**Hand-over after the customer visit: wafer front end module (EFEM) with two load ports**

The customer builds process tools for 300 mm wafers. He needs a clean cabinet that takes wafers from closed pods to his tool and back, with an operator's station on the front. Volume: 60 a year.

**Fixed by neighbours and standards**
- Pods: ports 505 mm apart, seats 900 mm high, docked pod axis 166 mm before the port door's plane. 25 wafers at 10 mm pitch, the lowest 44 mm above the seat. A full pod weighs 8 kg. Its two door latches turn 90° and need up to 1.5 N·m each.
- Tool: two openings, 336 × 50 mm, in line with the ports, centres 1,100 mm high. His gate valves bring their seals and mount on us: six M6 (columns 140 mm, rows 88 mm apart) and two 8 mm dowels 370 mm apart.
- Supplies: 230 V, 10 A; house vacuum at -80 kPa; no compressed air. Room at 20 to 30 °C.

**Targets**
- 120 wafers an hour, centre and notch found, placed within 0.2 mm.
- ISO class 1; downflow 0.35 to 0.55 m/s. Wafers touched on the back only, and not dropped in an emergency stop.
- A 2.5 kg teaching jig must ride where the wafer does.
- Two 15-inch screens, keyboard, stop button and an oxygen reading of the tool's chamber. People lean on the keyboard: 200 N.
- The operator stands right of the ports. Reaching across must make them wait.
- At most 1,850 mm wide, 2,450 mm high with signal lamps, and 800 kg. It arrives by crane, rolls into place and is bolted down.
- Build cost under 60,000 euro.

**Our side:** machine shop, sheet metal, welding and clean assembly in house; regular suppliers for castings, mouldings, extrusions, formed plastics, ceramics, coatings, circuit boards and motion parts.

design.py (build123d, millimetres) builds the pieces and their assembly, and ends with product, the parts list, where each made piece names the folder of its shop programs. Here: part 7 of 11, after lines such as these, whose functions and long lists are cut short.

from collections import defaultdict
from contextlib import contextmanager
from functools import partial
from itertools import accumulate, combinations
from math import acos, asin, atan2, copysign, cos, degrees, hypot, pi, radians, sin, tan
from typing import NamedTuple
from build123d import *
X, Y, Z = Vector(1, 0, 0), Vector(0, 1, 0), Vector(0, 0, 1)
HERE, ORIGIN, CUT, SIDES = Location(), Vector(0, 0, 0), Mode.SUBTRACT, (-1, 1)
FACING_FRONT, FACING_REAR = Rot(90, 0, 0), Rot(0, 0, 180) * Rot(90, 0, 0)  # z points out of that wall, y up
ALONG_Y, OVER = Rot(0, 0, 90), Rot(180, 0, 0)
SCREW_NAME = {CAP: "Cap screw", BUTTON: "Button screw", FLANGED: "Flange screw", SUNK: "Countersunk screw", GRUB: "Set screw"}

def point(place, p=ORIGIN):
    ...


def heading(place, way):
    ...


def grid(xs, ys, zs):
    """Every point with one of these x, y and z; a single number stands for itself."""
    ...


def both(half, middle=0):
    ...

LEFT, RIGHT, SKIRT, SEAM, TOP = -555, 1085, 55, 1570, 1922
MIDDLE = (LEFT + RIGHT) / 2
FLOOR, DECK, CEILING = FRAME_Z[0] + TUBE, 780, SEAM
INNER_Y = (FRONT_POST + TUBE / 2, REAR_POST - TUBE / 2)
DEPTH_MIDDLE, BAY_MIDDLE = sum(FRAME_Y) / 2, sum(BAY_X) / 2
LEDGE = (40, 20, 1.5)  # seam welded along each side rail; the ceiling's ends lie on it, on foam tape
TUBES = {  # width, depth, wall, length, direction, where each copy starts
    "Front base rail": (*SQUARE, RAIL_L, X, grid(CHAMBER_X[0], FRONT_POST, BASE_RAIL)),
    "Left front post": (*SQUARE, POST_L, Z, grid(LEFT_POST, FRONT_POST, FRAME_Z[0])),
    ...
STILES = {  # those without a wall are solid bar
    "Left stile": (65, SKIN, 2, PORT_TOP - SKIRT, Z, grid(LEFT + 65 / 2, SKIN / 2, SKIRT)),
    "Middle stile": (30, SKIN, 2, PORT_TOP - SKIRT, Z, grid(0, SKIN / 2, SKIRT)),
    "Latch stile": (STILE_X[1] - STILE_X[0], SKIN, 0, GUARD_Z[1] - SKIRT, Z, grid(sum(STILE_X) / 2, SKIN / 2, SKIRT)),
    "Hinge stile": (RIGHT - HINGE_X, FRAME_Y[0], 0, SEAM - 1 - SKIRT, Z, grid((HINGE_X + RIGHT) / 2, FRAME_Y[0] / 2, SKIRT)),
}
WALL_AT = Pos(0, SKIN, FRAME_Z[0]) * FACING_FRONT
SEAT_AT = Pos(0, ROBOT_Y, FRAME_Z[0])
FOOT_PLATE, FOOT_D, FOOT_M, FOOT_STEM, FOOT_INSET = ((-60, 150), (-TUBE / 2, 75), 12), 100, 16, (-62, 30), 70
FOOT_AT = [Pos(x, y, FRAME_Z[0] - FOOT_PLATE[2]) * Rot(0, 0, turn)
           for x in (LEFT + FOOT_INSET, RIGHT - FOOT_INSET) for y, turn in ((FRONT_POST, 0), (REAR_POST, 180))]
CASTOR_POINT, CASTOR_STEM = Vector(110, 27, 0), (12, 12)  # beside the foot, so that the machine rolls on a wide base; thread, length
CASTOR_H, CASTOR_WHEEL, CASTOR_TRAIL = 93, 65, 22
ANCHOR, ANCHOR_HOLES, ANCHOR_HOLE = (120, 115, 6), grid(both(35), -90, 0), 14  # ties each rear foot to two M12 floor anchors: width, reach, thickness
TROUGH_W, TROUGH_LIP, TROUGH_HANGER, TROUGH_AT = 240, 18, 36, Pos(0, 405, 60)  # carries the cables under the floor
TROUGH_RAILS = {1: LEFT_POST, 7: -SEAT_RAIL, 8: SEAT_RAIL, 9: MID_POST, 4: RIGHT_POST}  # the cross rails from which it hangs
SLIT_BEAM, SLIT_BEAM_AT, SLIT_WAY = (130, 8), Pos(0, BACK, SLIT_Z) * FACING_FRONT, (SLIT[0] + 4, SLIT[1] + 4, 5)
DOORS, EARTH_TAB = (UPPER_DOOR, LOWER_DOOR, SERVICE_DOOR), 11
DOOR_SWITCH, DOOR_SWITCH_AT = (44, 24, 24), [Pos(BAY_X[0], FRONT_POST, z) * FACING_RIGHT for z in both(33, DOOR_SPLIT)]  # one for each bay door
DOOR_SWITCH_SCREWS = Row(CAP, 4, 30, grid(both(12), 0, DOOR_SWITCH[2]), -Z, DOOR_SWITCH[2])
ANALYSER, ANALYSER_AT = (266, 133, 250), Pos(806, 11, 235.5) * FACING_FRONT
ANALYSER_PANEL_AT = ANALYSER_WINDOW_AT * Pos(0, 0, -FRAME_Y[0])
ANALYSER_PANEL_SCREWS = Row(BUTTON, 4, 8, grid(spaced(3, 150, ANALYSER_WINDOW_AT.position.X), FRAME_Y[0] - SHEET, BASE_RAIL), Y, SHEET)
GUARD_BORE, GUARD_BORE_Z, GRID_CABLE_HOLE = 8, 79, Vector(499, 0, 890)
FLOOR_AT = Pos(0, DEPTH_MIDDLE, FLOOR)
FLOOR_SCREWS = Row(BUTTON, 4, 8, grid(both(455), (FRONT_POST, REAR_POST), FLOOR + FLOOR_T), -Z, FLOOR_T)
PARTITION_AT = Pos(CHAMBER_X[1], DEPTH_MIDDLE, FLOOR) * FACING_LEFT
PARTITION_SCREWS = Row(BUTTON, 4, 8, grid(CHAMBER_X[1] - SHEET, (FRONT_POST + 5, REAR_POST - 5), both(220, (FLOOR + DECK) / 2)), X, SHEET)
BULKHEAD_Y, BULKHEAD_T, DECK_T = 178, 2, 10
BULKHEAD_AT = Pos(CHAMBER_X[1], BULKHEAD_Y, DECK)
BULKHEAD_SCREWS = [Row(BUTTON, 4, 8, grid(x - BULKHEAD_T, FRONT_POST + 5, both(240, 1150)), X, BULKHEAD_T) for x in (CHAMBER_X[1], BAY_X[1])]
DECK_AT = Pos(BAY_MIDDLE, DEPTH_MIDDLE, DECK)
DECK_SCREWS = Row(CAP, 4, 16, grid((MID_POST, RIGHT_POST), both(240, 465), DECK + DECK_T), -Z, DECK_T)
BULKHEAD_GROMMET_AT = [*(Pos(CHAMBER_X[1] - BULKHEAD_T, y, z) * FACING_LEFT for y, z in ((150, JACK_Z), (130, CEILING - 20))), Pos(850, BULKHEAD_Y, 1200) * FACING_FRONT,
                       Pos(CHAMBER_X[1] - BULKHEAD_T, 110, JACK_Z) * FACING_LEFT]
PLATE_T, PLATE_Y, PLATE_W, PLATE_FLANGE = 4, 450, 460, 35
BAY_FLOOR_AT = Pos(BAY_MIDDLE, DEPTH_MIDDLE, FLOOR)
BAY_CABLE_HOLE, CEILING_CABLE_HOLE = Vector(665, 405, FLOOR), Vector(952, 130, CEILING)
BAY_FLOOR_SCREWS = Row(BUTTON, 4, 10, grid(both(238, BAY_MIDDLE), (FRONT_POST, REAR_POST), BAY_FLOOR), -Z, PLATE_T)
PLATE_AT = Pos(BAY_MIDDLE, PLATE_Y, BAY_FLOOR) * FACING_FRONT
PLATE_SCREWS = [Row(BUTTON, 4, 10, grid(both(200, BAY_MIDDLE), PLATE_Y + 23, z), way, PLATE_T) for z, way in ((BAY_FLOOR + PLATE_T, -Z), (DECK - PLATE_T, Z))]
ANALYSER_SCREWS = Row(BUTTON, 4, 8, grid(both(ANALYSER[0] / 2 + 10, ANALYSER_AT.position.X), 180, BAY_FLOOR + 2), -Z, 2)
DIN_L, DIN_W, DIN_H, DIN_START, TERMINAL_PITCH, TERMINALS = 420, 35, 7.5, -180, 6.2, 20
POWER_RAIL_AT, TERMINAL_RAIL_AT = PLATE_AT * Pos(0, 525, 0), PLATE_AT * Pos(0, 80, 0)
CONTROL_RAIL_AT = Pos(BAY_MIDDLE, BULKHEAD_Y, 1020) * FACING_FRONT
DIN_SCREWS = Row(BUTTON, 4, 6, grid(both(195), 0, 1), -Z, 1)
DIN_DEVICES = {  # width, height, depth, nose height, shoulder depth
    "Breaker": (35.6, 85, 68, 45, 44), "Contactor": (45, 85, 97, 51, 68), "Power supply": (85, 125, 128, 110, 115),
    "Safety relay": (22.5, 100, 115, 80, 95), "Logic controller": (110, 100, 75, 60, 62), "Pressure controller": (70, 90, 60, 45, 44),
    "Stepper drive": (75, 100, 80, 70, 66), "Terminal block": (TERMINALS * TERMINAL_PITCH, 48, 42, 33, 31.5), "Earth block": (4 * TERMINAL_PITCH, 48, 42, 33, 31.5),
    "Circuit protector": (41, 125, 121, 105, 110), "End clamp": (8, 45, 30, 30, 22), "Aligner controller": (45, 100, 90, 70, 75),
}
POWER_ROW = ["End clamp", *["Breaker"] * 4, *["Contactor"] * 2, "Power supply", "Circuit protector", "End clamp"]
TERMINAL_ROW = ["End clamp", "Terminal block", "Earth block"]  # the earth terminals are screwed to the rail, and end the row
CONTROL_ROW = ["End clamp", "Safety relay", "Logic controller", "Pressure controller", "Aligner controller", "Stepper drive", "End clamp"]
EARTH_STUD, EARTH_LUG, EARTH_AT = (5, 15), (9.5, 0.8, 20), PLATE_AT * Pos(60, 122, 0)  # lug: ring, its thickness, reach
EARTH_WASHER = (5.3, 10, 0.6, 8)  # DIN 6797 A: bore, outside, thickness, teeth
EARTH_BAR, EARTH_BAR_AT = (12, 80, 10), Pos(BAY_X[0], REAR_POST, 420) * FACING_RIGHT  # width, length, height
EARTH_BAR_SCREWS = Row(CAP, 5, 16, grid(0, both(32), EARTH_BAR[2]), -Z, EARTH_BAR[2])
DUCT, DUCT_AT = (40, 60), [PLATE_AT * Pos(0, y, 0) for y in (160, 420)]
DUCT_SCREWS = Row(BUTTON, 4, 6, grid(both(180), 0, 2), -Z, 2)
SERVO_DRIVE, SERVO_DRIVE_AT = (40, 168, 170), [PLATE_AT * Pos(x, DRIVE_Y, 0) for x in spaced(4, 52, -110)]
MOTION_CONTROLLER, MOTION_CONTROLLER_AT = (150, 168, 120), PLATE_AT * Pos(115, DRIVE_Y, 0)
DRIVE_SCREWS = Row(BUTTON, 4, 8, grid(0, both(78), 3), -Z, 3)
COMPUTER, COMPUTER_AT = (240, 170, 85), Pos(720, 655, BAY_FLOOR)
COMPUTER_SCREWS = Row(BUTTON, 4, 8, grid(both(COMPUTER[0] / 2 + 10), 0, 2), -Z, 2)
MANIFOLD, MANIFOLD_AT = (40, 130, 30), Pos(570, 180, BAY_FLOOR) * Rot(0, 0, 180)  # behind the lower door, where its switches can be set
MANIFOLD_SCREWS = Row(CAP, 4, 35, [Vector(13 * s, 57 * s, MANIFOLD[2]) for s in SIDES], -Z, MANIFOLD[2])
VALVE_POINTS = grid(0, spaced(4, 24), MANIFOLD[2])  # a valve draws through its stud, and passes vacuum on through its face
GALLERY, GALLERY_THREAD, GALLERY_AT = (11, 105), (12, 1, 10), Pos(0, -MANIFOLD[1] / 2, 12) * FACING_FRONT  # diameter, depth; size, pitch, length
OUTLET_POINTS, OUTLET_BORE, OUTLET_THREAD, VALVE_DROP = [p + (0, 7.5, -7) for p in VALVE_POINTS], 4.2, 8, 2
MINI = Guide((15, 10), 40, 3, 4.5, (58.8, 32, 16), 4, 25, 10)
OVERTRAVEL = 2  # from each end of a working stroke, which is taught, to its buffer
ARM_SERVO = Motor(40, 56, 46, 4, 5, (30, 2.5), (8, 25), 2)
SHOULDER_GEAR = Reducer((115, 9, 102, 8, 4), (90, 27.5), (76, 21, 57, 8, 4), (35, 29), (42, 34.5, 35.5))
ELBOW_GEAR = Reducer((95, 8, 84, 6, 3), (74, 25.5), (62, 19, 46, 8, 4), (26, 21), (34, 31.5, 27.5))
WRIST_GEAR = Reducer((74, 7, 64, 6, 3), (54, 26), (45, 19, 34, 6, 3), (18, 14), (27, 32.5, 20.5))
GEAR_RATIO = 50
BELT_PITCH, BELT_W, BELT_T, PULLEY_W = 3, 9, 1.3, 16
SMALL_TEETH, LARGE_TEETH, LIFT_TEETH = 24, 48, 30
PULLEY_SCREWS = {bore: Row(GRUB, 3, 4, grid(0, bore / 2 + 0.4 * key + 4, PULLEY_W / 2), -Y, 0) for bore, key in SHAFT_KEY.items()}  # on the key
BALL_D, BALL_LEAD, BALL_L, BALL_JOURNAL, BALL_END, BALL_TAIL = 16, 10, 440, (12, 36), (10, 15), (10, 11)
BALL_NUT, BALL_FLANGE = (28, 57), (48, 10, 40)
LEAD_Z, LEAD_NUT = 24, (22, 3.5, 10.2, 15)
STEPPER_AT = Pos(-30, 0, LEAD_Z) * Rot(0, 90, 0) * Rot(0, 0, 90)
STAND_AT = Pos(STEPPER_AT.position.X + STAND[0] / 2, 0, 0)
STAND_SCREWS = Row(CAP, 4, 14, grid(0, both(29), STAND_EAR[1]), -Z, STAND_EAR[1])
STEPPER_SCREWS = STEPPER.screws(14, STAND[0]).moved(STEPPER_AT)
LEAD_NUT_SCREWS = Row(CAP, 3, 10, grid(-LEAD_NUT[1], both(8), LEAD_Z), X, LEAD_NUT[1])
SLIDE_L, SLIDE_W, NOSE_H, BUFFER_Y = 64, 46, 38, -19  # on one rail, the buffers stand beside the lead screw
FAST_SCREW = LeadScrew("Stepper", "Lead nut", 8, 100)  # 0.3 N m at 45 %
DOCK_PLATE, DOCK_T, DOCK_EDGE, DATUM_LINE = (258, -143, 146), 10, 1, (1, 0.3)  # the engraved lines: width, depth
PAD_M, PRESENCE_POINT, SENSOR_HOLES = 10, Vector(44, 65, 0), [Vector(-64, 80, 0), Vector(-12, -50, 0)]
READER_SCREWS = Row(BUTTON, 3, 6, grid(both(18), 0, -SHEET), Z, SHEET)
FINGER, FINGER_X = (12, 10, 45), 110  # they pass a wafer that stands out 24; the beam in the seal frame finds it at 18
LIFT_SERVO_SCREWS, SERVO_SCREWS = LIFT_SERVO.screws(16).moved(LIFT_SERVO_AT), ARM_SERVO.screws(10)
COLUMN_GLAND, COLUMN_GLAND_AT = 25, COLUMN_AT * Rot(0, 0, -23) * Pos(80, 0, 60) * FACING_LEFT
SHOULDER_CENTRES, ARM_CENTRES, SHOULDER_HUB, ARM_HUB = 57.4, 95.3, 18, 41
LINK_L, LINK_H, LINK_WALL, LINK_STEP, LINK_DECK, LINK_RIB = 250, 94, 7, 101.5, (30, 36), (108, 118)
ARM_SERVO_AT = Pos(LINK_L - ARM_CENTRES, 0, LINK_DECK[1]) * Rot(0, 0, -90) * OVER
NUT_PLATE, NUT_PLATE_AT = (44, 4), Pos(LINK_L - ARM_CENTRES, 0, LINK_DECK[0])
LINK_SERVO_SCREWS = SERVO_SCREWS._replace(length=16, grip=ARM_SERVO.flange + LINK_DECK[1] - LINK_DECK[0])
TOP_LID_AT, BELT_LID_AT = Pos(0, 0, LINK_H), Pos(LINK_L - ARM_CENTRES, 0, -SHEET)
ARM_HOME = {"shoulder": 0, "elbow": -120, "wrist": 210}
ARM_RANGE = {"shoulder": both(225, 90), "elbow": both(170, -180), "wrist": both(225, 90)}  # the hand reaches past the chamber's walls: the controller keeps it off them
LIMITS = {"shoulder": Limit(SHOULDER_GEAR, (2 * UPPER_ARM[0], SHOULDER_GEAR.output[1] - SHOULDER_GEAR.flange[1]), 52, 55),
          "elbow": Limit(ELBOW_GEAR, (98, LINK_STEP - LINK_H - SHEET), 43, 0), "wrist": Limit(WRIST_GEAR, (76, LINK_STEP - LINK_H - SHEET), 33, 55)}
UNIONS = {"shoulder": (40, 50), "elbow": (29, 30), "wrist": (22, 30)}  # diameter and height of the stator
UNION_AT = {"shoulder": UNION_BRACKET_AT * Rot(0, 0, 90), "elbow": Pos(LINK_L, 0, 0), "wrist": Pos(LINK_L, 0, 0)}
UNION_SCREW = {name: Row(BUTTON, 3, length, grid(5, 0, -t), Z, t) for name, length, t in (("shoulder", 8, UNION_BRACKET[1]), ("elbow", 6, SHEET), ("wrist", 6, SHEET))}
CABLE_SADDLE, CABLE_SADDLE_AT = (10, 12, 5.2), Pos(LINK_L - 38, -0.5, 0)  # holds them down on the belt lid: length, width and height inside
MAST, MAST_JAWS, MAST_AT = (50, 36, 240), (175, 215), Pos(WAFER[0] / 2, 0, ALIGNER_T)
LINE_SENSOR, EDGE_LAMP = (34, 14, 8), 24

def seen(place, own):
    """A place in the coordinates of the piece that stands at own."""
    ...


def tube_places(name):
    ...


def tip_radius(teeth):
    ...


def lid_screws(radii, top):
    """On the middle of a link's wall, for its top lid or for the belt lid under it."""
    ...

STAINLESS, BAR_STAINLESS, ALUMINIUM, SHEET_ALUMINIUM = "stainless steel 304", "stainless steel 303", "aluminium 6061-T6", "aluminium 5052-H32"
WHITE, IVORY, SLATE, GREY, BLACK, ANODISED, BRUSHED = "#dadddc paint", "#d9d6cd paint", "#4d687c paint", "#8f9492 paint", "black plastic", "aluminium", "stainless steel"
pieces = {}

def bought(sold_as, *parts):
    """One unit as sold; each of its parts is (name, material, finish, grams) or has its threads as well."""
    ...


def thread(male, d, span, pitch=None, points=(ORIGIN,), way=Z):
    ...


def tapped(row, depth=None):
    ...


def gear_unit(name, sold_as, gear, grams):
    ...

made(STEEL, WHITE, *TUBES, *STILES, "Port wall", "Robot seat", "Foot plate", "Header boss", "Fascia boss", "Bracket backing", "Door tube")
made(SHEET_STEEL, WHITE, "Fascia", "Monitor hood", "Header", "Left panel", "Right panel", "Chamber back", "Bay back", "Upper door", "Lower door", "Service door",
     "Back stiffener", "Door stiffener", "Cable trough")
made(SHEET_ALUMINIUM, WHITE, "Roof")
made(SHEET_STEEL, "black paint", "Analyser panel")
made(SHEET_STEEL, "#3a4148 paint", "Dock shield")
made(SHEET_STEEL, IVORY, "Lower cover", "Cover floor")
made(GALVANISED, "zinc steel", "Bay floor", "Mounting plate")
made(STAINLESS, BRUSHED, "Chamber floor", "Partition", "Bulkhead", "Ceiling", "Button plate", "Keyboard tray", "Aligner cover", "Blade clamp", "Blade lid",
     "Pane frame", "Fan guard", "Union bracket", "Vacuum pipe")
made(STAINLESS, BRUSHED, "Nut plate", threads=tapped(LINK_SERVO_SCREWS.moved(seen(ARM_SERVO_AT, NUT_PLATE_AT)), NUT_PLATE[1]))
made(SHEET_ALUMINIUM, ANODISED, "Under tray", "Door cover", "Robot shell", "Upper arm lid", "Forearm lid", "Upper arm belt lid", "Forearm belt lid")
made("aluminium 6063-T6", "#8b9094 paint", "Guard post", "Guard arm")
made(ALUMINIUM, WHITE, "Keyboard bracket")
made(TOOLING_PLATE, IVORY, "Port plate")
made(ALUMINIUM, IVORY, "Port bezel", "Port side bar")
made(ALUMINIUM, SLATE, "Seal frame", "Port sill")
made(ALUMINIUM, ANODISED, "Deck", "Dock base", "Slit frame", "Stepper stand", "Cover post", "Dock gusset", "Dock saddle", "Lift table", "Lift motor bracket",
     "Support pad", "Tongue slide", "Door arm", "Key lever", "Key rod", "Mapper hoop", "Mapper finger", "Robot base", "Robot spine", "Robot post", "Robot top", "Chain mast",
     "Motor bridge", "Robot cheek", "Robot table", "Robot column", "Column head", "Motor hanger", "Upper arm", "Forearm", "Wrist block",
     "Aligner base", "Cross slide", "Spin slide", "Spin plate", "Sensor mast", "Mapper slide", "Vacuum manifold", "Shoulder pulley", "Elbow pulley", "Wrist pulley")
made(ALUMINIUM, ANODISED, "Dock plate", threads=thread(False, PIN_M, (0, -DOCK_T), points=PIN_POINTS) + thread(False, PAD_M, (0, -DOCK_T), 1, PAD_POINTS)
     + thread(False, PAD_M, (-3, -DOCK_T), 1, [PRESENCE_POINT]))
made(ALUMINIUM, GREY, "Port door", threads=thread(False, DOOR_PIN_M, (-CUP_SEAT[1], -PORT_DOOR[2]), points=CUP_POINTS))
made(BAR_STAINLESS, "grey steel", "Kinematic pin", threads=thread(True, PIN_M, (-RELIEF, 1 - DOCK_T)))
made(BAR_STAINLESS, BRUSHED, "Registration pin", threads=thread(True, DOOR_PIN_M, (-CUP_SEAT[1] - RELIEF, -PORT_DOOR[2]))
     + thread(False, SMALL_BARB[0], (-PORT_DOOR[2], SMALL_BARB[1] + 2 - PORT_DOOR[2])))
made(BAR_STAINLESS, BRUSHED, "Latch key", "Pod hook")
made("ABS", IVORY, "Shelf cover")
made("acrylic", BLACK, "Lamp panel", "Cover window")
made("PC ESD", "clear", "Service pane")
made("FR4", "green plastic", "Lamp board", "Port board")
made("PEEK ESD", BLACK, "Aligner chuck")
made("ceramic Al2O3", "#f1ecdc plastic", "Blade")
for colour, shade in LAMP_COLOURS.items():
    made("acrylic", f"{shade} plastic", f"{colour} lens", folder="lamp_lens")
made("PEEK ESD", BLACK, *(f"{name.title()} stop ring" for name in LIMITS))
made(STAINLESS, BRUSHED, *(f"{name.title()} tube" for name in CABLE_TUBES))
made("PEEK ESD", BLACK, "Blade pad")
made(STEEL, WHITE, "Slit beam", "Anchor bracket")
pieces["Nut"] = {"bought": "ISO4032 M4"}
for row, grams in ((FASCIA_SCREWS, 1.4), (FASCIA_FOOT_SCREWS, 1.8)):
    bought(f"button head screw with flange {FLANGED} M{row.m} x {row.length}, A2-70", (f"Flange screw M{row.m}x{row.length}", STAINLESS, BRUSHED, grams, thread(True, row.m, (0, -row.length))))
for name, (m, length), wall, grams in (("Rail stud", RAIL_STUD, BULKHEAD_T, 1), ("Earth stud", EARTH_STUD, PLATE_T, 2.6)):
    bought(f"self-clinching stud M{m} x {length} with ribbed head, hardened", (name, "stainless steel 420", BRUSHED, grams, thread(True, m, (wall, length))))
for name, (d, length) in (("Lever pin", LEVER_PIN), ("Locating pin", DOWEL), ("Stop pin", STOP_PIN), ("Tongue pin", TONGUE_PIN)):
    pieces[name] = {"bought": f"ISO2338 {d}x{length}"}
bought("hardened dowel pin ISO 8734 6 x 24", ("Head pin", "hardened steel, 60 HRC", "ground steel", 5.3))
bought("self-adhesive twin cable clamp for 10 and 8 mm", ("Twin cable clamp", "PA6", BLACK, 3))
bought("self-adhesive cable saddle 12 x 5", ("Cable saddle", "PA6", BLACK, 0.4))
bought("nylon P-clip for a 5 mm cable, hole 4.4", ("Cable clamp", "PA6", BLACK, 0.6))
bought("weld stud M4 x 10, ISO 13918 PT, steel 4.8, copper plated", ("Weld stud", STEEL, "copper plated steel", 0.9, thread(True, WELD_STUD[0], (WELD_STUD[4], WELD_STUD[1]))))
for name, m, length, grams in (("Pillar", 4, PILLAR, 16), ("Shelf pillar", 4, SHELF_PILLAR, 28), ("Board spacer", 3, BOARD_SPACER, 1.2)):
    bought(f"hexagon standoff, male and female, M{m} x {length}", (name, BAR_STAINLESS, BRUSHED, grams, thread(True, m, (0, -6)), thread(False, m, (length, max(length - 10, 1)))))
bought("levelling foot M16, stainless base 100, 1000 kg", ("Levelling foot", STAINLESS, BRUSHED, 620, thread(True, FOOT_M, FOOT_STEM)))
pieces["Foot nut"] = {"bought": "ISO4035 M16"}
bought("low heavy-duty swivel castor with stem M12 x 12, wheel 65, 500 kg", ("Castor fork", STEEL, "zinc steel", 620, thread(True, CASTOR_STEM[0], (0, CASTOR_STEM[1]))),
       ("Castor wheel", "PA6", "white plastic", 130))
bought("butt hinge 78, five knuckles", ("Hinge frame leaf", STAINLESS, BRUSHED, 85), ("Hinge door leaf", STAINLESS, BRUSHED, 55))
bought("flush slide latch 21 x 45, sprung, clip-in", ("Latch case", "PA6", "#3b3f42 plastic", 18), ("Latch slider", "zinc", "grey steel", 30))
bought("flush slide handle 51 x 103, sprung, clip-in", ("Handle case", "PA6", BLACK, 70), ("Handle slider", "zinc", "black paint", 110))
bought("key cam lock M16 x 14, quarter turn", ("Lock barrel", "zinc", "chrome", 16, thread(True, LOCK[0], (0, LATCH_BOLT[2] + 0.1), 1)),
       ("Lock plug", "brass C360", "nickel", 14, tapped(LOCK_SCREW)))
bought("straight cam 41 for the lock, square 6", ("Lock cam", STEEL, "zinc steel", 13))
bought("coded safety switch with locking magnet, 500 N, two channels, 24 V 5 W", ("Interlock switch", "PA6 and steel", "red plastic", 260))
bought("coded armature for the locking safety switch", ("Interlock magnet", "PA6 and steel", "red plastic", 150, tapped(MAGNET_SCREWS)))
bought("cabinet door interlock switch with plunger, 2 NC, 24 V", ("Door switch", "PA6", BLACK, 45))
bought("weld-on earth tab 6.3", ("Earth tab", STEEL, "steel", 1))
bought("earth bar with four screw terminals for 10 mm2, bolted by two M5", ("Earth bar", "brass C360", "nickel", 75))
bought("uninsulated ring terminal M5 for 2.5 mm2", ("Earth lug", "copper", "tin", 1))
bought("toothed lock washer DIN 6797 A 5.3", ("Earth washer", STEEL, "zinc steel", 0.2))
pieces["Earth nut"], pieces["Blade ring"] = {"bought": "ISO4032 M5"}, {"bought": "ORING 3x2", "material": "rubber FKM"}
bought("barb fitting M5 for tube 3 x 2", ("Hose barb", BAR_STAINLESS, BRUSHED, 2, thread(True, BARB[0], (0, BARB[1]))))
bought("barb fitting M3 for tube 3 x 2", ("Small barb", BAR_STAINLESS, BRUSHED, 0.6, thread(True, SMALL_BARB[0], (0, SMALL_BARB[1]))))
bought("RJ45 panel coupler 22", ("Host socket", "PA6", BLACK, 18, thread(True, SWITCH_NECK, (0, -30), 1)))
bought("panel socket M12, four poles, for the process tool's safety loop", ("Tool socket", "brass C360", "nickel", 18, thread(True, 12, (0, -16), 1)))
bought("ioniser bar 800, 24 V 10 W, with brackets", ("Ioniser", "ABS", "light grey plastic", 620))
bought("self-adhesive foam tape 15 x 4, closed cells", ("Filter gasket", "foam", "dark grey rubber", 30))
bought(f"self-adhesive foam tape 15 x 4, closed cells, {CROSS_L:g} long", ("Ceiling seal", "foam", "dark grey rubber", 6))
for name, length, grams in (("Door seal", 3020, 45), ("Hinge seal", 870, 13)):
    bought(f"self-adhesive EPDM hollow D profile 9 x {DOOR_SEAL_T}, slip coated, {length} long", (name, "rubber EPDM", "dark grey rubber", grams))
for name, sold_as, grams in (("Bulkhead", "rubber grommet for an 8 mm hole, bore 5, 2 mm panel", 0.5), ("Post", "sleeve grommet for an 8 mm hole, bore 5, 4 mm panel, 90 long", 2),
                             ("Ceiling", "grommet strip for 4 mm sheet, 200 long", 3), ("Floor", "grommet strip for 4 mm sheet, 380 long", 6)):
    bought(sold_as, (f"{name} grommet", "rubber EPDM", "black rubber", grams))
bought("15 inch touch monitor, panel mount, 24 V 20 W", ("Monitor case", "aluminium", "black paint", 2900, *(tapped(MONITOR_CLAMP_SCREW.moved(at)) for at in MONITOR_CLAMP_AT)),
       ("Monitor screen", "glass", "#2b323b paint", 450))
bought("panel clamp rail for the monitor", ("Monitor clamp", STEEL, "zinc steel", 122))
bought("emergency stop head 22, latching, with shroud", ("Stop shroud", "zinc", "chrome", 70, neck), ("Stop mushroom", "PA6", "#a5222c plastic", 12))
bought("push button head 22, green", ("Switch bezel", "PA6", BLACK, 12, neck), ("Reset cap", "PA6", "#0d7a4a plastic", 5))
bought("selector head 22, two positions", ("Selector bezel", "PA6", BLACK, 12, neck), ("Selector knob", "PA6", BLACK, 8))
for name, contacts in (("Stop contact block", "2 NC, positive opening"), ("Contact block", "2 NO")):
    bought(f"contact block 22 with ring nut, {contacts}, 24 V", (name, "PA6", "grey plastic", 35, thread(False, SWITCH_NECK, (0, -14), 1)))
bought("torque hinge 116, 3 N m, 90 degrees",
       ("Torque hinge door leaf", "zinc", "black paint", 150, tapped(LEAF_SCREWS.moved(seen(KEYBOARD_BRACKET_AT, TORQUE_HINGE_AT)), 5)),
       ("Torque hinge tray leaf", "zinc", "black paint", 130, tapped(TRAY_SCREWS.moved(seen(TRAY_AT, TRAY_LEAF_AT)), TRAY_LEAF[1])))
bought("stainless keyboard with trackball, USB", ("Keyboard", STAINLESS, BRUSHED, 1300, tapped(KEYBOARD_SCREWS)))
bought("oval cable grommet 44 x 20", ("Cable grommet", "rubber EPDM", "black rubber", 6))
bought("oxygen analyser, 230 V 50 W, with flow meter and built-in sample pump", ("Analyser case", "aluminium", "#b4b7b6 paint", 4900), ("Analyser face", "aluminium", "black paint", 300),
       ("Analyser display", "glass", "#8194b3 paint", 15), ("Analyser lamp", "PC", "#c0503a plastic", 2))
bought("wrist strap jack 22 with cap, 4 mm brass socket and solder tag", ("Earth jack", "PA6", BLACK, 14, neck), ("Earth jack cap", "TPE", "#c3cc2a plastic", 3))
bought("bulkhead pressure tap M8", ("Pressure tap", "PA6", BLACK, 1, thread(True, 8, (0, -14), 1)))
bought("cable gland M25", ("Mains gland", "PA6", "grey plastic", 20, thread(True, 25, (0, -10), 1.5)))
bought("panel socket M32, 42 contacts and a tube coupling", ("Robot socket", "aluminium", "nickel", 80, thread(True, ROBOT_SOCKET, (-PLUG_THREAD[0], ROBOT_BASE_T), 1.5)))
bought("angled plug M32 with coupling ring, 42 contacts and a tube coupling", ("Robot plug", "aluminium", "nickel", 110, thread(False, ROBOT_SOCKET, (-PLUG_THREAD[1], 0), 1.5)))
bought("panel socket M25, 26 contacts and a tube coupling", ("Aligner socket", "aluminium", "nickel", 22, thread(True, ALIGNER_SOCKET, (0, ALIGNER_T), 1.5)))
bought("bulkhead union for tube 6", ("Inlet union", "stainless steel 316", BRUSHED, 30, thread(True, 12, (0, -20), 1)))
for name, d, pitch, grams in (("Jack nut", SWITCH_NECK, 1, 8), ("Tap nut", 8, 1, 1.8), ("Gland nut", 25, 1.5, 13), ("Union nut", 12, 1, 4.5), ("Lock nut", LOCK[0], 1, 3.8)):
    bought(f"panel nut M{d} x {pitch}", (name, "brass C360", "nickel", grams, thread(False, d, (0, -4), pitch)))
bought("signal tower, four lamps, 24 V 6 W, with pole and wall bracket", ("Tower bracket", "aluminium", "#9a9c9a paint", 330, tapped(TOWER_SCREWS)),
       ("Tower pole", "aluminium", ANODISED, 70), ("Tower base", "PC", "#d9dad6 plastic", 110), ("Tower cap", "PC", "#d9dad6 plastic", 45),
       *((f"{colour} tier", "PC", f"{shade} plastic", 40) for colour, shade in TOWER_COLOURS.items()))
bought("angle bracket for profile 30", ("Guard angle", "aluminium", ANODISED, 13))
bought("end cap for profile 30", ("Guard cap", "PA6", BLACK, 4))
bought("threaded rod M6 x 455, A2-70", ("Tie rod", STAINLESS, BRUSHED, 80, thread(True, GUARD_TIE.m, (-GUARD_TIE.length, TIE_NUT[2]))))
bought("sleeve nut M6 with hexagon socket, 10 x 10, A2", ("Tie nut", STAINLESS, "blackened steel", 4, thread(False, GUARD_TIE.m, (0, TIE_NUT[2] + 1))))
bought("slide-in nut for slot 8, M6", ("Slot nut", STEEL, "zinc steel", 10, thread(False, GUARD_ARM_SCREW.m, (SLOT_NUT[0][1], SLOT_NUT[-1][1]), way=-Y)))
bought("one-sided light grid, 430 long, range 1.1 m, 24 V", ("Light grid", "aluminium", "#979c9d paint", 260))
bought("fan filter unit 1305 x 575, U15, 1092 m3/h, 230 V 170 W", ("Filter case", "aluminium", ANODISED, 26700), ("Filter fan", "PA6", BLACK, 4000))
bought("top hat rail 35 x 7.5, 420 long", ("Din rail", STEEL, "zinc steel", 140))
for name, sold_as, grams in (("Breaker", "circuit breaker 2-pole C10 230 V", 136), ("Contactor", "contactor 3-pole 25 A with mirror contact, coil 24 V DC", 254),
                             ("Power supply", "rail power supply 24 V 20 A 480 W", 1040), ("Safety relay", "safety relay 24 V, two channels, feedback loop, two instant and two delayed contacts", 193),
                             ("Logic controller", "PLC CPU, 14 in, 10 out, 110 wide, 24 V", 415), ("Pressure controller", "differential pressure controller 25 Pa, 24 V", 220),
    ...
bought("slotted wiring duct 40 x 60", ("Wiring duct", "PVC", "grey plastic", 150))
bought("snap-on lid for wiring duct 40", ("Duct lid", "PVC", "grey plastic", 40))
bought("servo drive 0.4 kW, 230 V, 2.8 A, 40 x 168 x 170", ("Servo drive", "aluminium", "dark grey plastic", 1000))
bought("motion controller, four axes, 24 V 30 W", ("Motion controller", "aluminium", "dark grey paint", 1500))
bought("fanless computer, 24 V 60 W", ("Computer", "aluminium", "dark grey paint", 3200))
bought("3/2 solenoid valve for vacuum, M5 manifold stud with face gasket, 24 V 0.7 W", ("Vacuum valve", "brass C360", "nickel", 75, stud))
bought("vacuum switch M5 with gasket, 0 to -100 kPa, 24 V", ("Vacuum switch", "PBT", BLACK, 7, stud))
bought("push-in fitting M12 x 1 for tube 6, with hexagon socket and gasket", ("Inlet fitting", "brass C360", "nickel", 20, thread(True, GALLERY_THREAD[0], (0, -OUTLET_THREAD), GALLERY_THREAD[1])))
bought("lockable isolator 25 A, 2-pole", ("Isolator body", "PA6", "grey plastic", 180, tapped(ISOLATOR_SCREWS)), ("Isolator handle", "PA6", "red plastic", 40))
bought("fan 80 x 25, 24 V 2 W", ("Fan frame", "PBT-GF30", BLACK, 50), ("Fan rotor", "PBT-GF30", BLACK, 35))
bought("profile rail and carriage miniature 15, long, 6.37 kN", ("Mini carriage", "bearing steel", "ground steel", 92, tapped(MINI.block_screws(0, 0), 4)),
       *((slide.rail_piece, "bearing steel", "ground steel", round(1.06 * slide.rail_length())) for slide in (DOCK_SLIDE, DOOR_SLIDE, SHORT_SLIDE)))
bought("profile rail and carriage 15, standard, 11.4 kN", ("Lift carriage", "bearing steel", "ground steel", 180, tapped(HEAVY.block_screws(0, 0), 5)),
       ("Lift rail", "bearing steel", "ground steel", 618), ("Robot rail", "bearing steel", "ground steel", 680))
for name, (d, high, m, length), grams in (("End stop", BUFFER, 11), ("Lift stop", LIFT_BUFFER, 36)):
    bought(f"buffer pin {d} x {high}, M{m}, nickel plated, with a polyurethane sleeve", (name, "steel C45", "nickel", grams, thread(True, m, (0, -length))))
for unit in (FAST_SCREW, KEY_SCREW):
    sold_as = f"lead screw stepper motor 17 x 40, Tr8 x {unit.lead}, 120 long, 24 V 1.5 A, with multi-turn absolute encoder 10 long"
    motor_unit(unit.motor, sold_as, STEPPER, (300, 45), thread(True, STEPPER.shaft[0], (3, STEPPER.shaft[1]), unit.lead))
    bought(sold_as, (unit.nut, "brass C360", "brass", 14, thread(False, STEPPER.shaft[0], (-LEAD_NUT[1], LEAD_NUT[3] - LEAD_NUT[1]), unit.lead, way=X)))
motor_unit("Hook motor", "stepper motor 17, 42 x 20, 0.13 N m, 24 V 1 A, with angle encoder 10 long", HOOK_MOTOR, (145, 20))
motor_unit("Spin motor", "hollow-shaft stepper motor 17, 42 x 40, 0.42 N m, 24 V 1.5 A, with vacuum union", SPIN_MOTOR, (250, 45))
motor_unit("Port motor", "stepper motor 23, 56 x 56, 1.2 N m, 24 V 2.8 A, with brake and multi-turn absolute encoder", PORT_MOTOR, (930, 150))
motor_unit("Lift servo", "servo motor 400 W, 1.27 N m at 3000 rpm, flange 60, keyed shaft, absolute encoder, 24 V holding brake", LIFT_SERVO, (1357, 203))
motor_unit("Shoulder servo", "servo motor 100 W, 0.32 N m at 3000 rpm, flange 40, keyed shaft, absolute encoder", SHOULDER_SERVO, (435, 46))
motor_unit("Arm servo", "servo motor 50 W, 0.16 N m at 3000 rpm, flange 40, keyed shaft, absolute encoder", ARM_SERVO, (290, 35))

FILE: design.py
bought("ball screw and nut 16 x 10, thread 440 long, 10.8 kN", ("Ball screw", "bearing steel", "bright steel", 690, thread(True, BALL_D, (0, BALL_L), BALL_LEAD)),
       ("Ball nut", "bearing steel", "grey steel", 241, thread(False, BALL_D, (-BALL_FLANGE[1], BALL_NUT[1] - BALL_FLANGE[1]), BALL_LEAD)))
bought("fixed screw support BK12, angular contact bearings with lock nut", ("Fixed support", "steel C45", "blackened steel", 361), ("Fixed support ring", "bearing steel", "bright steel", 39))
bought("free screw support BF12, ball bearing", ("Free support", "steel C45", "blackened steel", 258), ("Free support ring", "bearing steel", "bright steel", 20))
bought("clamp coupling 25 x 30, bores 8 and 10, 4 N m", ("Coupling", "aluminium", ANODISED, 30))
bought("parallel key DIN 6885 A 3 x 3 x 10", ("Pulley key", "steel C45", "bright steel", 0.7))
bought("drag chain 10 x 25 inside, R 48, travel 360", ("Drag chain", "PA6-GF30", BLACK, 140))
bought("drag chain 10 x 25 inside, R 50, travel 330", ("Robot chain", "PA6-GF30", BLACK, 80))
bought("split strain relief clamp for three cables of 5 and a tube of 3", ("Cable comb", "PA6", BLACK, 4))
bought("cable gland M25 with an insert for three cables of 5 and a tube of 3", ("Column gland", "PA6", "grey plastic", 20, thread(True, COLUMN_GLAND, (0, -10), 1.5)))

for name, ways, grams in (("shoulder", "two servos, 230 V 2 A, with their encoders, and a sensor", (95, 45)), ("elbow", "a servo, 230 V 2 A, with its encoder, and a sensor", (32, 20)),
                          ("wrist", "a sensor, 24 V", (20, 10))):
    bought(f"slip ring {UNIONS[name][0]} x {UNIONS[name][1]} with gold contacts and a rotary vacuum union, for {ways}",
           (f"{name.title()} union stator", "aluminium", "black paint", grams[0], tapped(UNION_SCREW[name])), (f"{name.title()} union rotor", "aluminium", ANODISED, grams[1]))
bought("moving end bracket with two ears, for drag chain 10 x 25", ("Chain bracket", "PA6-GF30", BLACK, 5))
gear_unit("Shoulder", "clean-room strain wave reducer with hollow input shaft, size 25, 50 to 1, 39 N m, bore 29, gap seals at the input, starting torque 0.12 N m", SHOULDER_GEAR, (1428, 420, 200))
gear_unit("Elbow", "clean-room strain wave reducer with hollow input shaft, size 20, 50 to 1, 25 N m, bore 21, gap seals at the input, starting torque 0.07 N m", ELBOW_GEAR, (938, 276, 120))
gear_unit("Wrist", "clean-room strain wave reducer with hollow input shaft, size 14, 50 to 1, 5.4 N m, bore 14, gap seals at the input, starting torque 0.04 N m", WRIST_GEAR, (483, 142, 74))
for name, teeth, bore, grams in (("Motor", SMALL_TEETH, 8, 17), ("Lift motor", LIFT_TEETH, 14, 23), ("Lift screw", LIFT_TEETH, 10, 27)):
    for_screw = thread(False, PULLEY_SCREWS[bore].m, (bore / 2, tip_radius(teeth)), points=[Z * PULLEY_W / 2], way=Y)
    bought(f"timing pulley HTD 3M, {teeth} teeth, bore {bore}", (f"{name} pulley", "aluminium", ANODISED, grams, for_screw))
for name, length in (("Lift", 564), ("Shoulder", 225), ("Arm", 300)):
    bought(f"timing belt HTD 3M, 9 wide, {length} long", (f"{name} belt", "rubber CR", "black rubber", round(length / 45)))
bought("sealed plunger switch M10, 24 V", ("Seating pad", STAINLESS, BRUSHED, 9, thread(True, PAD_M, (0, -DOCK_T), 1)))
bought("flush optical sensor M10, 24 V", ("Presence sensor", "PC", BLACK, 4, thread(True, PAD_M, (-3, -DOCK_T), 1)))
bought("snap-in reflex sensor, 24 V", ("Ledge sensor", "PC", BLACK, 5))
bought("snap-in push button, 24 V", ("Access button", "PC", "#55585a plastic", 6))
bought("pod tag reader head, 24 V", ("Tag reader", "aluminium", ANODISED, 22, tapped(READER_SCREWS)))
bought("reflex sensor for the pod's door, 24 V", ("Door sensor", "PC", "#b9bcb8 plastic", 8))
bought("laser reflex sensor, range 120, 24 V", ("Wafer sensor", "PBT", BLACK, 8))
bought("flat suction cup 36", ("Suction cup", "silicone", "#b7b9b5 rubber", 2))
bought("push-in tee for tube 3, with mounting hole", ("Hose tee", "PBT", BLACK, 3))
bought("slim through-beam sensor head 14.5 x 10 x 3.5, 24 V", ("Slim beam head", "PBT", BLACK, 2))
bought("through-beam sensor head M4, 24 V", ("Beam head", BAR_STAINLESS, BRUSHED, 3, thread(True, 4, (0, -FINGER[0]))))
bought("line image sensor, 2048 pixels, 5 V", ("Line sensor", "glass", BLACK, 6))
bought("collimated LED lamp M24, 24 V 0.5 W", ("Edge lamp", "aluminium", ANODISED, 35, thread(True, EDGE_LAMP, (0, MAST_JAWS[1] - MAST[2]), 1.5)))
bought("flanged plain bush 8 x 12 x 10, dry running", ("Key bush", "POM", "white plastic", 1))
bought("thrust washer 8 x 18 x 1, dry running", ("Hook washer", "POM", "white plastic", 0.3))
bought("circlip DIN 471 for shaft 8", ("Hook circlip", "stainless spring steel 301", BRUSHED, 0.3))
pieces["Hook circlip"]["flexible"] = True
bought("silicon wafer 300", ("Wafer", "silicon", "#59616e paint", 128))
pieces["Wafer"]["prop"] = True

# ---- Putting it together: each call places copies, gives them a body, and adds a step to the order
places, bodies = defaultdict(list), {"frame": []}
joins, joints, stops, loops, couples, followers, drives, tools, cables, order = ([] for _ in range(10))
open_steps = [order]


def triple(v):
    return [round(c, 4) + 0.0 for c in v]


def join(how, first, *others):
    joins.extend([other, first, how] for other in others)


class Site(NamedTuple):
    """A place on a body, in whose coordinates pieces are put."""
    at: Location = HERE
    body: str = "frame"

    def on(self, place):
        return Site(self.at * place, self.body)

    def like(self, other):
        """The place of other, on this body."""
        return Site(other.at, self.body)

    def spot(self, p=ORIGIN):
        return triple(point(self.at, p))

    def way(self, way):
        return triple(heading(self.at, way))

    def copy(self, piece, place=HERE):
        places[piece].append(self.at * place)
        bodies[self.body].append(name := f"{piece}-{len(places[piece])}")
        return name

    def step(self, names, way=Z, travel=60, **more):
        open_steps[-1].append({"put": list(names)} | (more or {"from": self.way(way), "travel": travel}))
        return names

    def put(self, piece, place=HERE, way=Z, travel=60, **more):
        return self.step([self.copy(piece, place)], way, travel, **more)[0]

    def put_all(self, piece, spots, way=Z, travel=60, **more):
        return self.step([self.copy(piece, at if isinstance(at, Location) else Pos(at)) for at in spots], way, travel, **more)

    def unit(self, *parts, way=Z, travel=60):
        return self.step([self.copy(*part) if isinstance(part, tuple) else self.copy(part) for part in parts], way, travel)

    def screw(self, *rows, travel=12, **more):
        for row in rows:
            size = f"M{row.m}x{row.length}"
            pieces.setdefault(name := f"{SCREW_NAME[row.kind]} {size}", {"bought": f"{row.kind} {size}", "finish": BRUSHED})
            screws = self.put_all(name, [Plane(p, z_dir=-row.way).location for p in row.points], -row.way, row.length + travel, **more)
        return screws

    @contextmanager
    def group(self, name, way=Z, travel=100, **more):
        """What is put inside is built aside, and then comes in as one."""
        open_steps.append(steps := [])
        yield
        open_steps.pop()
        open_steps[-1].append({"group": name, "steps": steps})
        self.step([f"@{name}"], way, travel, **more)

    def joint(self, name, kind, axis, span=None, **more):
        """Starts a body that moves on this one, about or along axis through this place."""
        bodies[name] = []
        joints.append({"name": name, "type": kind, "on": self.body, "moves": name, "at": self.spot(), "axis": self.way(axis)} | ({"range": list(span)} if span else {}) | more)
        return Site(self.at, name)


def end_stops(name, span, moving, fixed):
    stops.extend({"joint": name, "at": at, "between": [a, b]} for at, a, b in zip(span, moving, fixed))


def drive(name, by, rated, peak, speed, brake=False):
    drives.append({"joint": name, "by": list(by), "rated": rated, "peak": peak, "speed": speed, "brake": brake})


def fit_motor(site, motor, name, span=None, travel=60):
    rotor = site.joint(name, "hinge", Z, span)
    return rotor, site.step([site.copy(f"{motor} case"), rotor.copy(f"{motor} shaft")], -Z, travel)


def fit_slide(bed, name, slide, piece, drawn=0, speed=60, screw=FAST_SCREW, pins=(), **more):
    """Rails, carriages, stops, the sliding piece and its lead screw stepper."""
    span = (-drawn - OVERTRAVEL, slide.stroke - drawn + OVERTRAVEL)
    runner = bed.joint(name, "slide", X, span, **more).on(Pos(drawn, 0, 0))
    bed.put_all(slide.rail_piece, slide.rail_places())
    bed.screw(*(MINI.rail_screws(slide.rail_length()).moved(at) for at in slide.rail_places()))
    first = runner.put_all("Mini carriage", grid(SLIDE_L / 2, slide.rails, 0), -X, drawn + SLIDE_L + 5)[0]
    buffers = bed.put_all("End stop", slide.buffers(), Z, 30)
    with runner.group(name):
        sliding = runner.put(piece)
        if pins:
            join("press", sliding, *runner.put_all("Tongue pin", pins, X, 20))
        nut = runner.put(screw.nut, Pos(0, 0, LEAD_Z), -X, 80)
        runner.screw(LEAD_NUT_SCREWS)
    runner.screw(slide.block_screws())
    end_stops(name, span, [sliding] * 2, buffers)
    with bed.group(f"{name} motor", -X, 125):
        bed.put("Stepper stand", STAND_AT)
        _, motor = fit_motor(bed.on(STEPPER_AT), screw.motor, f"{name} screw", travel=130)
        bed.screw(STEPPER_SCREWS)
    bed.screw(STAND_SCREWS.moved(STAND_AT))
    couples.append({"follows": f"{name} screw", "drive": name, "ratio": -360 / screw.lead, "between": [motor[1], nut], "unit": True})
    drive(name, motor, screw.force, 1.5 * screw.force, speed)
    return runner


def fit_ball_screw(site, name, nut_site):
    """The screw with its nut and its fixed support."""
    spindle = site.joint(f"{name} screw", "hinge", Z)
    screw, nut = site.step([spindle.copy("Ball screw"), nut_site.copy("Ball nut")])
    join("press", screw, site.step([site.copy("Fixed support"), spindle.copy("Fixed support ring")], -Z)[1])
    couples.append({"follows": spindle.body, "drive": name, "ratio": -360 / BALL_LEAD, "between": [screw, nut], "unit": True})
    return spindle, screw


def fit_free_support(site, spindle, screw):
    join("press", screw, site.step([site.copy("Free support"), spindle.copy("Free support ring")], Z, 30)[1])


def fit_pulley(site, piece, bore, way=Z):
    pulley = site.put(piece, way=way)
    site.screw(PULLEY_SCREWS[bore])
    return pulley


def fit_belt(site, piece, place, motor, driven, pulleys):
    band = site.put(piece, place, in_place="wound")  # an endless belt, slipped over its pulleys before the motor is drawn back
    couples.append({"follows": motor.body, "drive": driven.body, "between": pulleys, "belt": band})


def fit_frame(cabinet):
    boxes = {}
    for name, (w, h, _, length, way, starts) in (TUBES | STILES).items():
        if name == "Left stile":
            wall = cabinet.put("Port wall", WALL_AT, -Y)
        comes = -Y if name in STILES else Z if name == "Lifting block" else Y
        half = Vector(*(0 if along else size / 2 for along, size in zip(way, (w, h, h))))
        for copy, start in zip(cabinet.put_all(name, tube_places(name), comes, 100), starts):
            boxes[copy] = (start - half, start + half + way * length)
    for (a, (low_a, high_a)), (b, (low_b, high_b)) in combinations(boxes.items(), 2):
        shared = sorted(min(p, q) - max(r, s) for p, q, r, s in zip(high_a, high_b, low_a, low_b))
        if shared[0] > -0.01 and shared[1] > 10:
            join("weld", a, b)  # MIG fillets
    join("weld", wall, "Left front post-1", "Front mid post-1", "Front base rail-1", "Front ceiling rail-1", "Left stile-1", "Middle stile-1", "Latch stile-1")
    join("weld", cabinet.put("Robot seat", SEAT_AT), "Cross rail-7", "Cross rail-8")
    join("weld", cabinet.put("Slit beam", SLIT_BEAM_AT, Y), "Left rear post-1", "Rear mid post-1")
    join("weld", cabinet.put("Cable trough", TROUGH_AT, -Z), *(f"Cross rail-{k}" for k in TROUGH_RAILS))
    for door, post in zip(DOORS, ("Right front post-1", "Right front post-1", "Left front post-1")):
        join("weld", post, cabinet.on(door.earth_tabs()[1]).put("Earth tab"))  # stud weld
    hands = [copysign(1, seen(Pos(MIDDLE, 0, 0), at).position.X) for at in FOOT_AT]
    plates = [at if hand > 0 else at * Pos(0, 0, FOOT_PLATE[2]) * Rot(0, 180, 0) for at, hand in zip(FOOT_AT, hands)]  # two are turned over
    for plate, base_rail in zip(cabinet.put_all("Foot plate", plates, -Z), ["Front base rail-1", "Rear base rail-1"] * 2):
        join("weld", base_rail, plate)
    for k, (at, hand) in enumerate(zip(FOOT_AT, hands), 1):
        corner, anchored = cabinet.on(at), at.position.Y > DEPTH_MIDDLE
        castor = corner.on(Pos(hand * CASTOR_POINT.X, CASTOR_POINT.Y, 0))
        castor.unit("Castor fork", ("Castor wheel", Pos(0, CASTOR_TRAIL, CASTOR_WHEEL / 2 - CASTOR_H) * Rot(0, 90, 0)), way=-Z)
        if anchored:
            corner.put("Anchor bracket", way=-Z)  # the lock nut clamps it to the foot plate
        with corner.group(f"foot {k}", -Z):
            corner.put("Levelling foot")
            corner.put("Foot nut", Pos(0, 0, -ANCHOR[2] if anchored else 0) * OVER)


def row_start(devices):
    return min(DIN_START, -sum(DIN_DEVICES[device][0] for device in devices) / 2)


def fit_din_row(site, name, devices):
    with site.group(name):
        rail_copy, x = site.put("Din rail"), row_start(devices)
        for device in devices:
            width = DIN_DEVICES[device][0]
            join("clamp", rail_copy, site.put(device, Pos(x + width / 2, 0, 0), X, DIN_L / 2 - x + 5))
            x += width


def fit_manifold(site):
    side = X * MANIFOLD[0] / 2
    with site.group("vacuum manifold"):
        site.put("Vacuum manifold")
        site.put("Inlet fitting", GALLERY_AT, -Y)
        site.put_all("Hose barb", [Pos(p - side) * Rot(0, 90, 0) for p in OUTLET_POINTS], -X)
        site.put_all("Vacuum switch", [Pos(p + side) * Rot(0, 90, 0) for p in OUTLET_POINTS], X)
        site.put_all("Vacuum valve", VALVE_POINTS)
    site.screw(MANIFOLD_SCREWS)


def fit_electrics(cabinet):
    cabinet.put("Bay floor", BAY_FLOOR_AT, Y, 800)
    cabinet.screw(BAY_FLOOR_SCREWS)
    cabinet.put("Floor grommet", Pos(BAY_CABLE_HOLE))
    cabinet.on(EARTH_BAR_AT).put("Earth bar")
    cabinet.on(EARTH_BAR_AT).screw(EARTH_BAR_SCREWS)
    with cabinet.group("mounting plate", -Y, 500):
        cabinet.put("Mounting plate", PLATE_AT)
        earth = cabinet.on(EARTH_AT)
        join("press", "Mounting plate-1", earth.put("Earth stud", Pos(0, 0, -PLATE_T), -Z))
        earth.put("Earth washer")
        earth.put("Earth lug", Pos(0, 0, EARTH_WASHER[2]))
        earth.put("Earth nut", Pos(0, 0, EARTH_LUG[1] + EARTH_WASHER[2]))
        for duct in map(cabinet.on, DUCT_AT):
            trough = duct.put("Wiring duct")
            duct.screw(DUCT_SCREWS)
            join("snap", trough, duct.put("Duct lid", Pos(0, 0, DUCT[1])))
        fit_din_row(cabinet.on(POWER_RAIL_AT), "power rail", POWER_ROW)
        fit_din_row(cabinet.on(TERMINAL_RAIL_AT), "terminal rail", TERMINAL_ROW)
        cabinet.screw(*(DIN_SCREWS.moved(at) for at in (POWER_RAIL_AT, TERMINAL_RAIL_AT)))
        for piece, spots, row in (("Servo drive", SERVO_DRIVE_AT, DRIVE_SCREWS), ("Motion controller", [MOTION_CONTROLLER_AT], DRIVE_SCREWS)):
            cabinet.put_all(piece, spots, -Y, 200)
            cabinet.screw(*(row.moved(at) for at in spots))
    cabinet.screw(PLATE_SCREWS[0])
    cabinet.put("Computer", COMPUTER_AT, Y, 260)
    cabinet.on(COMPUTER_AT).screw(COMPUTER_SCREWS)
    fit_manifold(cabinet.on(MANIFOLD_AT))
    cabinet.on(ANALYSER_AT).unit("Analyser case", "Analyser face", "Analyser display", "Analyser lamp", way=Y)
    cabinet.screw(ANALYSER_SCREWS)
    cabinet.put("Analyser panel", ANALYSER_PANEL_AT, -Y, 100)
    cabinet.screw(ANALYSER_PANEL_SCREWS)
    for switch in map(cabinet.on, DOOR_SWITCH_AT):
        switch.put("Door switch")
        switch.screw(DOOR_SWITCH_SCREWS)

def fit_chamber(cabinet):
    cabinet.put("Post grommet", Pos(GRID_CABLE_HOLE + Y * INNER_Y[0]) * FACING_REAR, Y, 100)
    cabinet.put("Partition", PARTITION_AT, -X)
    cabinet.screw(PARTITION_SCREWS)
    cabinet.put("Chamber floor", FLOOR_AT, Y, 800)
    cabinet.screw(FLOOR_SCREWS)
    with cabinet.group("bulkhead", path=[[0, 200, 0], [-2 * LEDGE[0], 0, 0], [0, 0, TOP - DECK]]):
        cabinet.put("Bulkhead", BULKHEAD_AT)
        for at in BULKHEAD_GROMMET_AT:
            cabinet.on(at).put("Bulkhead grommet")
        controls = cabinet.on(CONTROL_RAIL_AT)
        join("press", "Bulkhead-1", *controls.put_all("Rail stud", [Pos(p.X, 0, -BULKHEAD_T) for p in DIN_SCREWS.points], -Z))
        fit_din_row(controls, "control rail", CONTROL_ROW)
        controls.put_all("Nut", DIN_SCREWS.points)
    cabinet.screw(*BULKHEAD_SCREWS)
    cabinet.put("Deck", DECK_AT, X, 650)
    cabinet.screw(DECK_SCREWS, PLATE_SCREWS[1])


def arm_angles(x, y, blade):
    """Shoulder, elbow and wrist angles that bring the wrist to (x, y) from the robot's axis, with the blade at that heading."""
    toward, spread = degrees(atan2(y, x)), degrees(acos(hypot(x, y) / (2 * LINK_L)))
    return toward + spread, -2 * spread, blade - toward + spread


def fit_arm_drive(seat, name, servo, servo_at, hub, belt_piece, rated):
    """One arm joint: reducer, motor, pulleys and belt. Gives the body that it turns."""
    title, angle, gear = name.title(), ARM_HOME[name], LIMITS[name].gear
    span = [end - angle for end in ARM_RANGE[name]]
    output, inlet = seat.joint(name, "hinge", Z, span).on(Rot(0, 0, angle)), seat.joint(f"{name} input", "hinge", Z)
    _, out_copy, in_copy = seat.step([seat.copy(f"{title} reducer housing"), output.copy(f"{title} reducer output"), inlet.copy(f"{title} reducer input")])
    seat.screw(gear.flange_screws())
    couples.append({"follows": inlet.body, "drive": name, "ratio": -GEAR_RATIO, "between": [in_copy, out_copy], "unit": True})
    level = Pos(0, 0, -gear.inlet[1] - hub)
    large = inlet.put(f"{title} pulley", level, -Z)
    inlet.on(level).screw(gear.pulley_screws(hub))
    mount, middle = seat.on(servo_at), seen(level * Pos(0, 0, PULLEY_W / 2), servo_at).position.Z
    with mount.group(f"{name} servo", -Z):
        rotor, motor = fit_motor(mount, servo, f"{name} motor")
        small = fit_pulley(rotor.on(Pos(0, 0, middle - PULLEY_W / 2)), "Motor pulley", ARM_SERVO.shaft[0])
    if servo == "Arm servo":
        mount.put("Nut plate", seen(NUT_PLATE_AT, ARM_SERVO_AT))
    mount.screw(LINK_SERVO_SCREWS if servo == "Arm servo" else SERVO_SCREWS)
    fit_belt(seat, belt_piece, level * Rot(0, 0, 180 * (servo_at.position.X < 0)), rotor, inlet, [small, large])
    drive(name, motor, rated, 2.5 * rated, 360)  # twice the motor's torque less the reducer's drag, 50 to 1 at 85 %, or what the reducer bears; the speed is reached only briefly, at the motor's top 6000 rpm
    return output.on(Pos(0, 0, gear.output[1]))


def fit_stop_ring(seat, name, against):
    gear, _, _, swing = LIMITS[name]
    site = seat.on(Pos(0, 0, gear.output[1]) * Rot(0, 0, sum(ARM_RANGE[name]) / 2))
    if swing:
        site = site.joint(f"{name} stop", "hinge", Z, both(swing))
        end_stops(site.body, both(swing), [f"{name.title()} stop ring-1"] * 2, [against] * 2)
    site.put(f"{name.title()} stop ring")


def fit_stop_pin(site, name, holder):
    join("press", holder, pin := site.put("Stop pin", LIMITS[name].pin_at(), -Z))
    if LIMITS[name].swing:
        followers.append({"joint": f"{name} stop", "between": [f"{name.title()} stop ring-1", pin], "pushed": True})


def fit_cable_tube(site, holder):
    join("glue", holder, site.put(f"{site.body.title()} tube", way=-Z))  # retaining compound


def fit_union(holder, name):
    site, title = holder.on(UNION_AT[name]), name.title()
    site.step([site.copy(f"{title} union stator"), Site(holder.at, name).copy(f"{title} union rotor", Pos(UNION_AT[name].position) * Rot(0, 0, ARM_HOME[name]))])
    site.screw(UNION_SCREW[name])  # the rotor's dogs are turned into line with the link before its tube comes down on them


def fit_link(root, piece, radii, name, rated):
    with root.group(piece.lower(), travel=130):
        fit_stop_pin(root, root.body, arm := root.put(piece))
        fit_cable_tube(root, arm)
        seat = Pos(LINK_L, 0, LINK_STEP - LIMITS[name].gear.output[1])
        tip = fit_arm_drive(root.on(seat), name, "Arm servo", seen(ARM_SERVO_AT, seat), ARM_HUB, "Arm belt", rated)
        with root.group(f"{name} belt lid", -Z):
            join("glue", root.put(f"{piece} belt lid", BELT_LID_AT), root.put("Cable saddle", CABLE_SADDLE_AT))
            fit_union(root, name)
        root.screw(lid_screws(radii, False))
    root.screw(LIMITS[root.body].gear.output_screws())
    lid = root.put(f"{piece} lid", TOP_LID_AT)
    root.screw(lid_screws(radii, True))
    fit_stop_ring(root.on(seat), name, lid)
    return tip
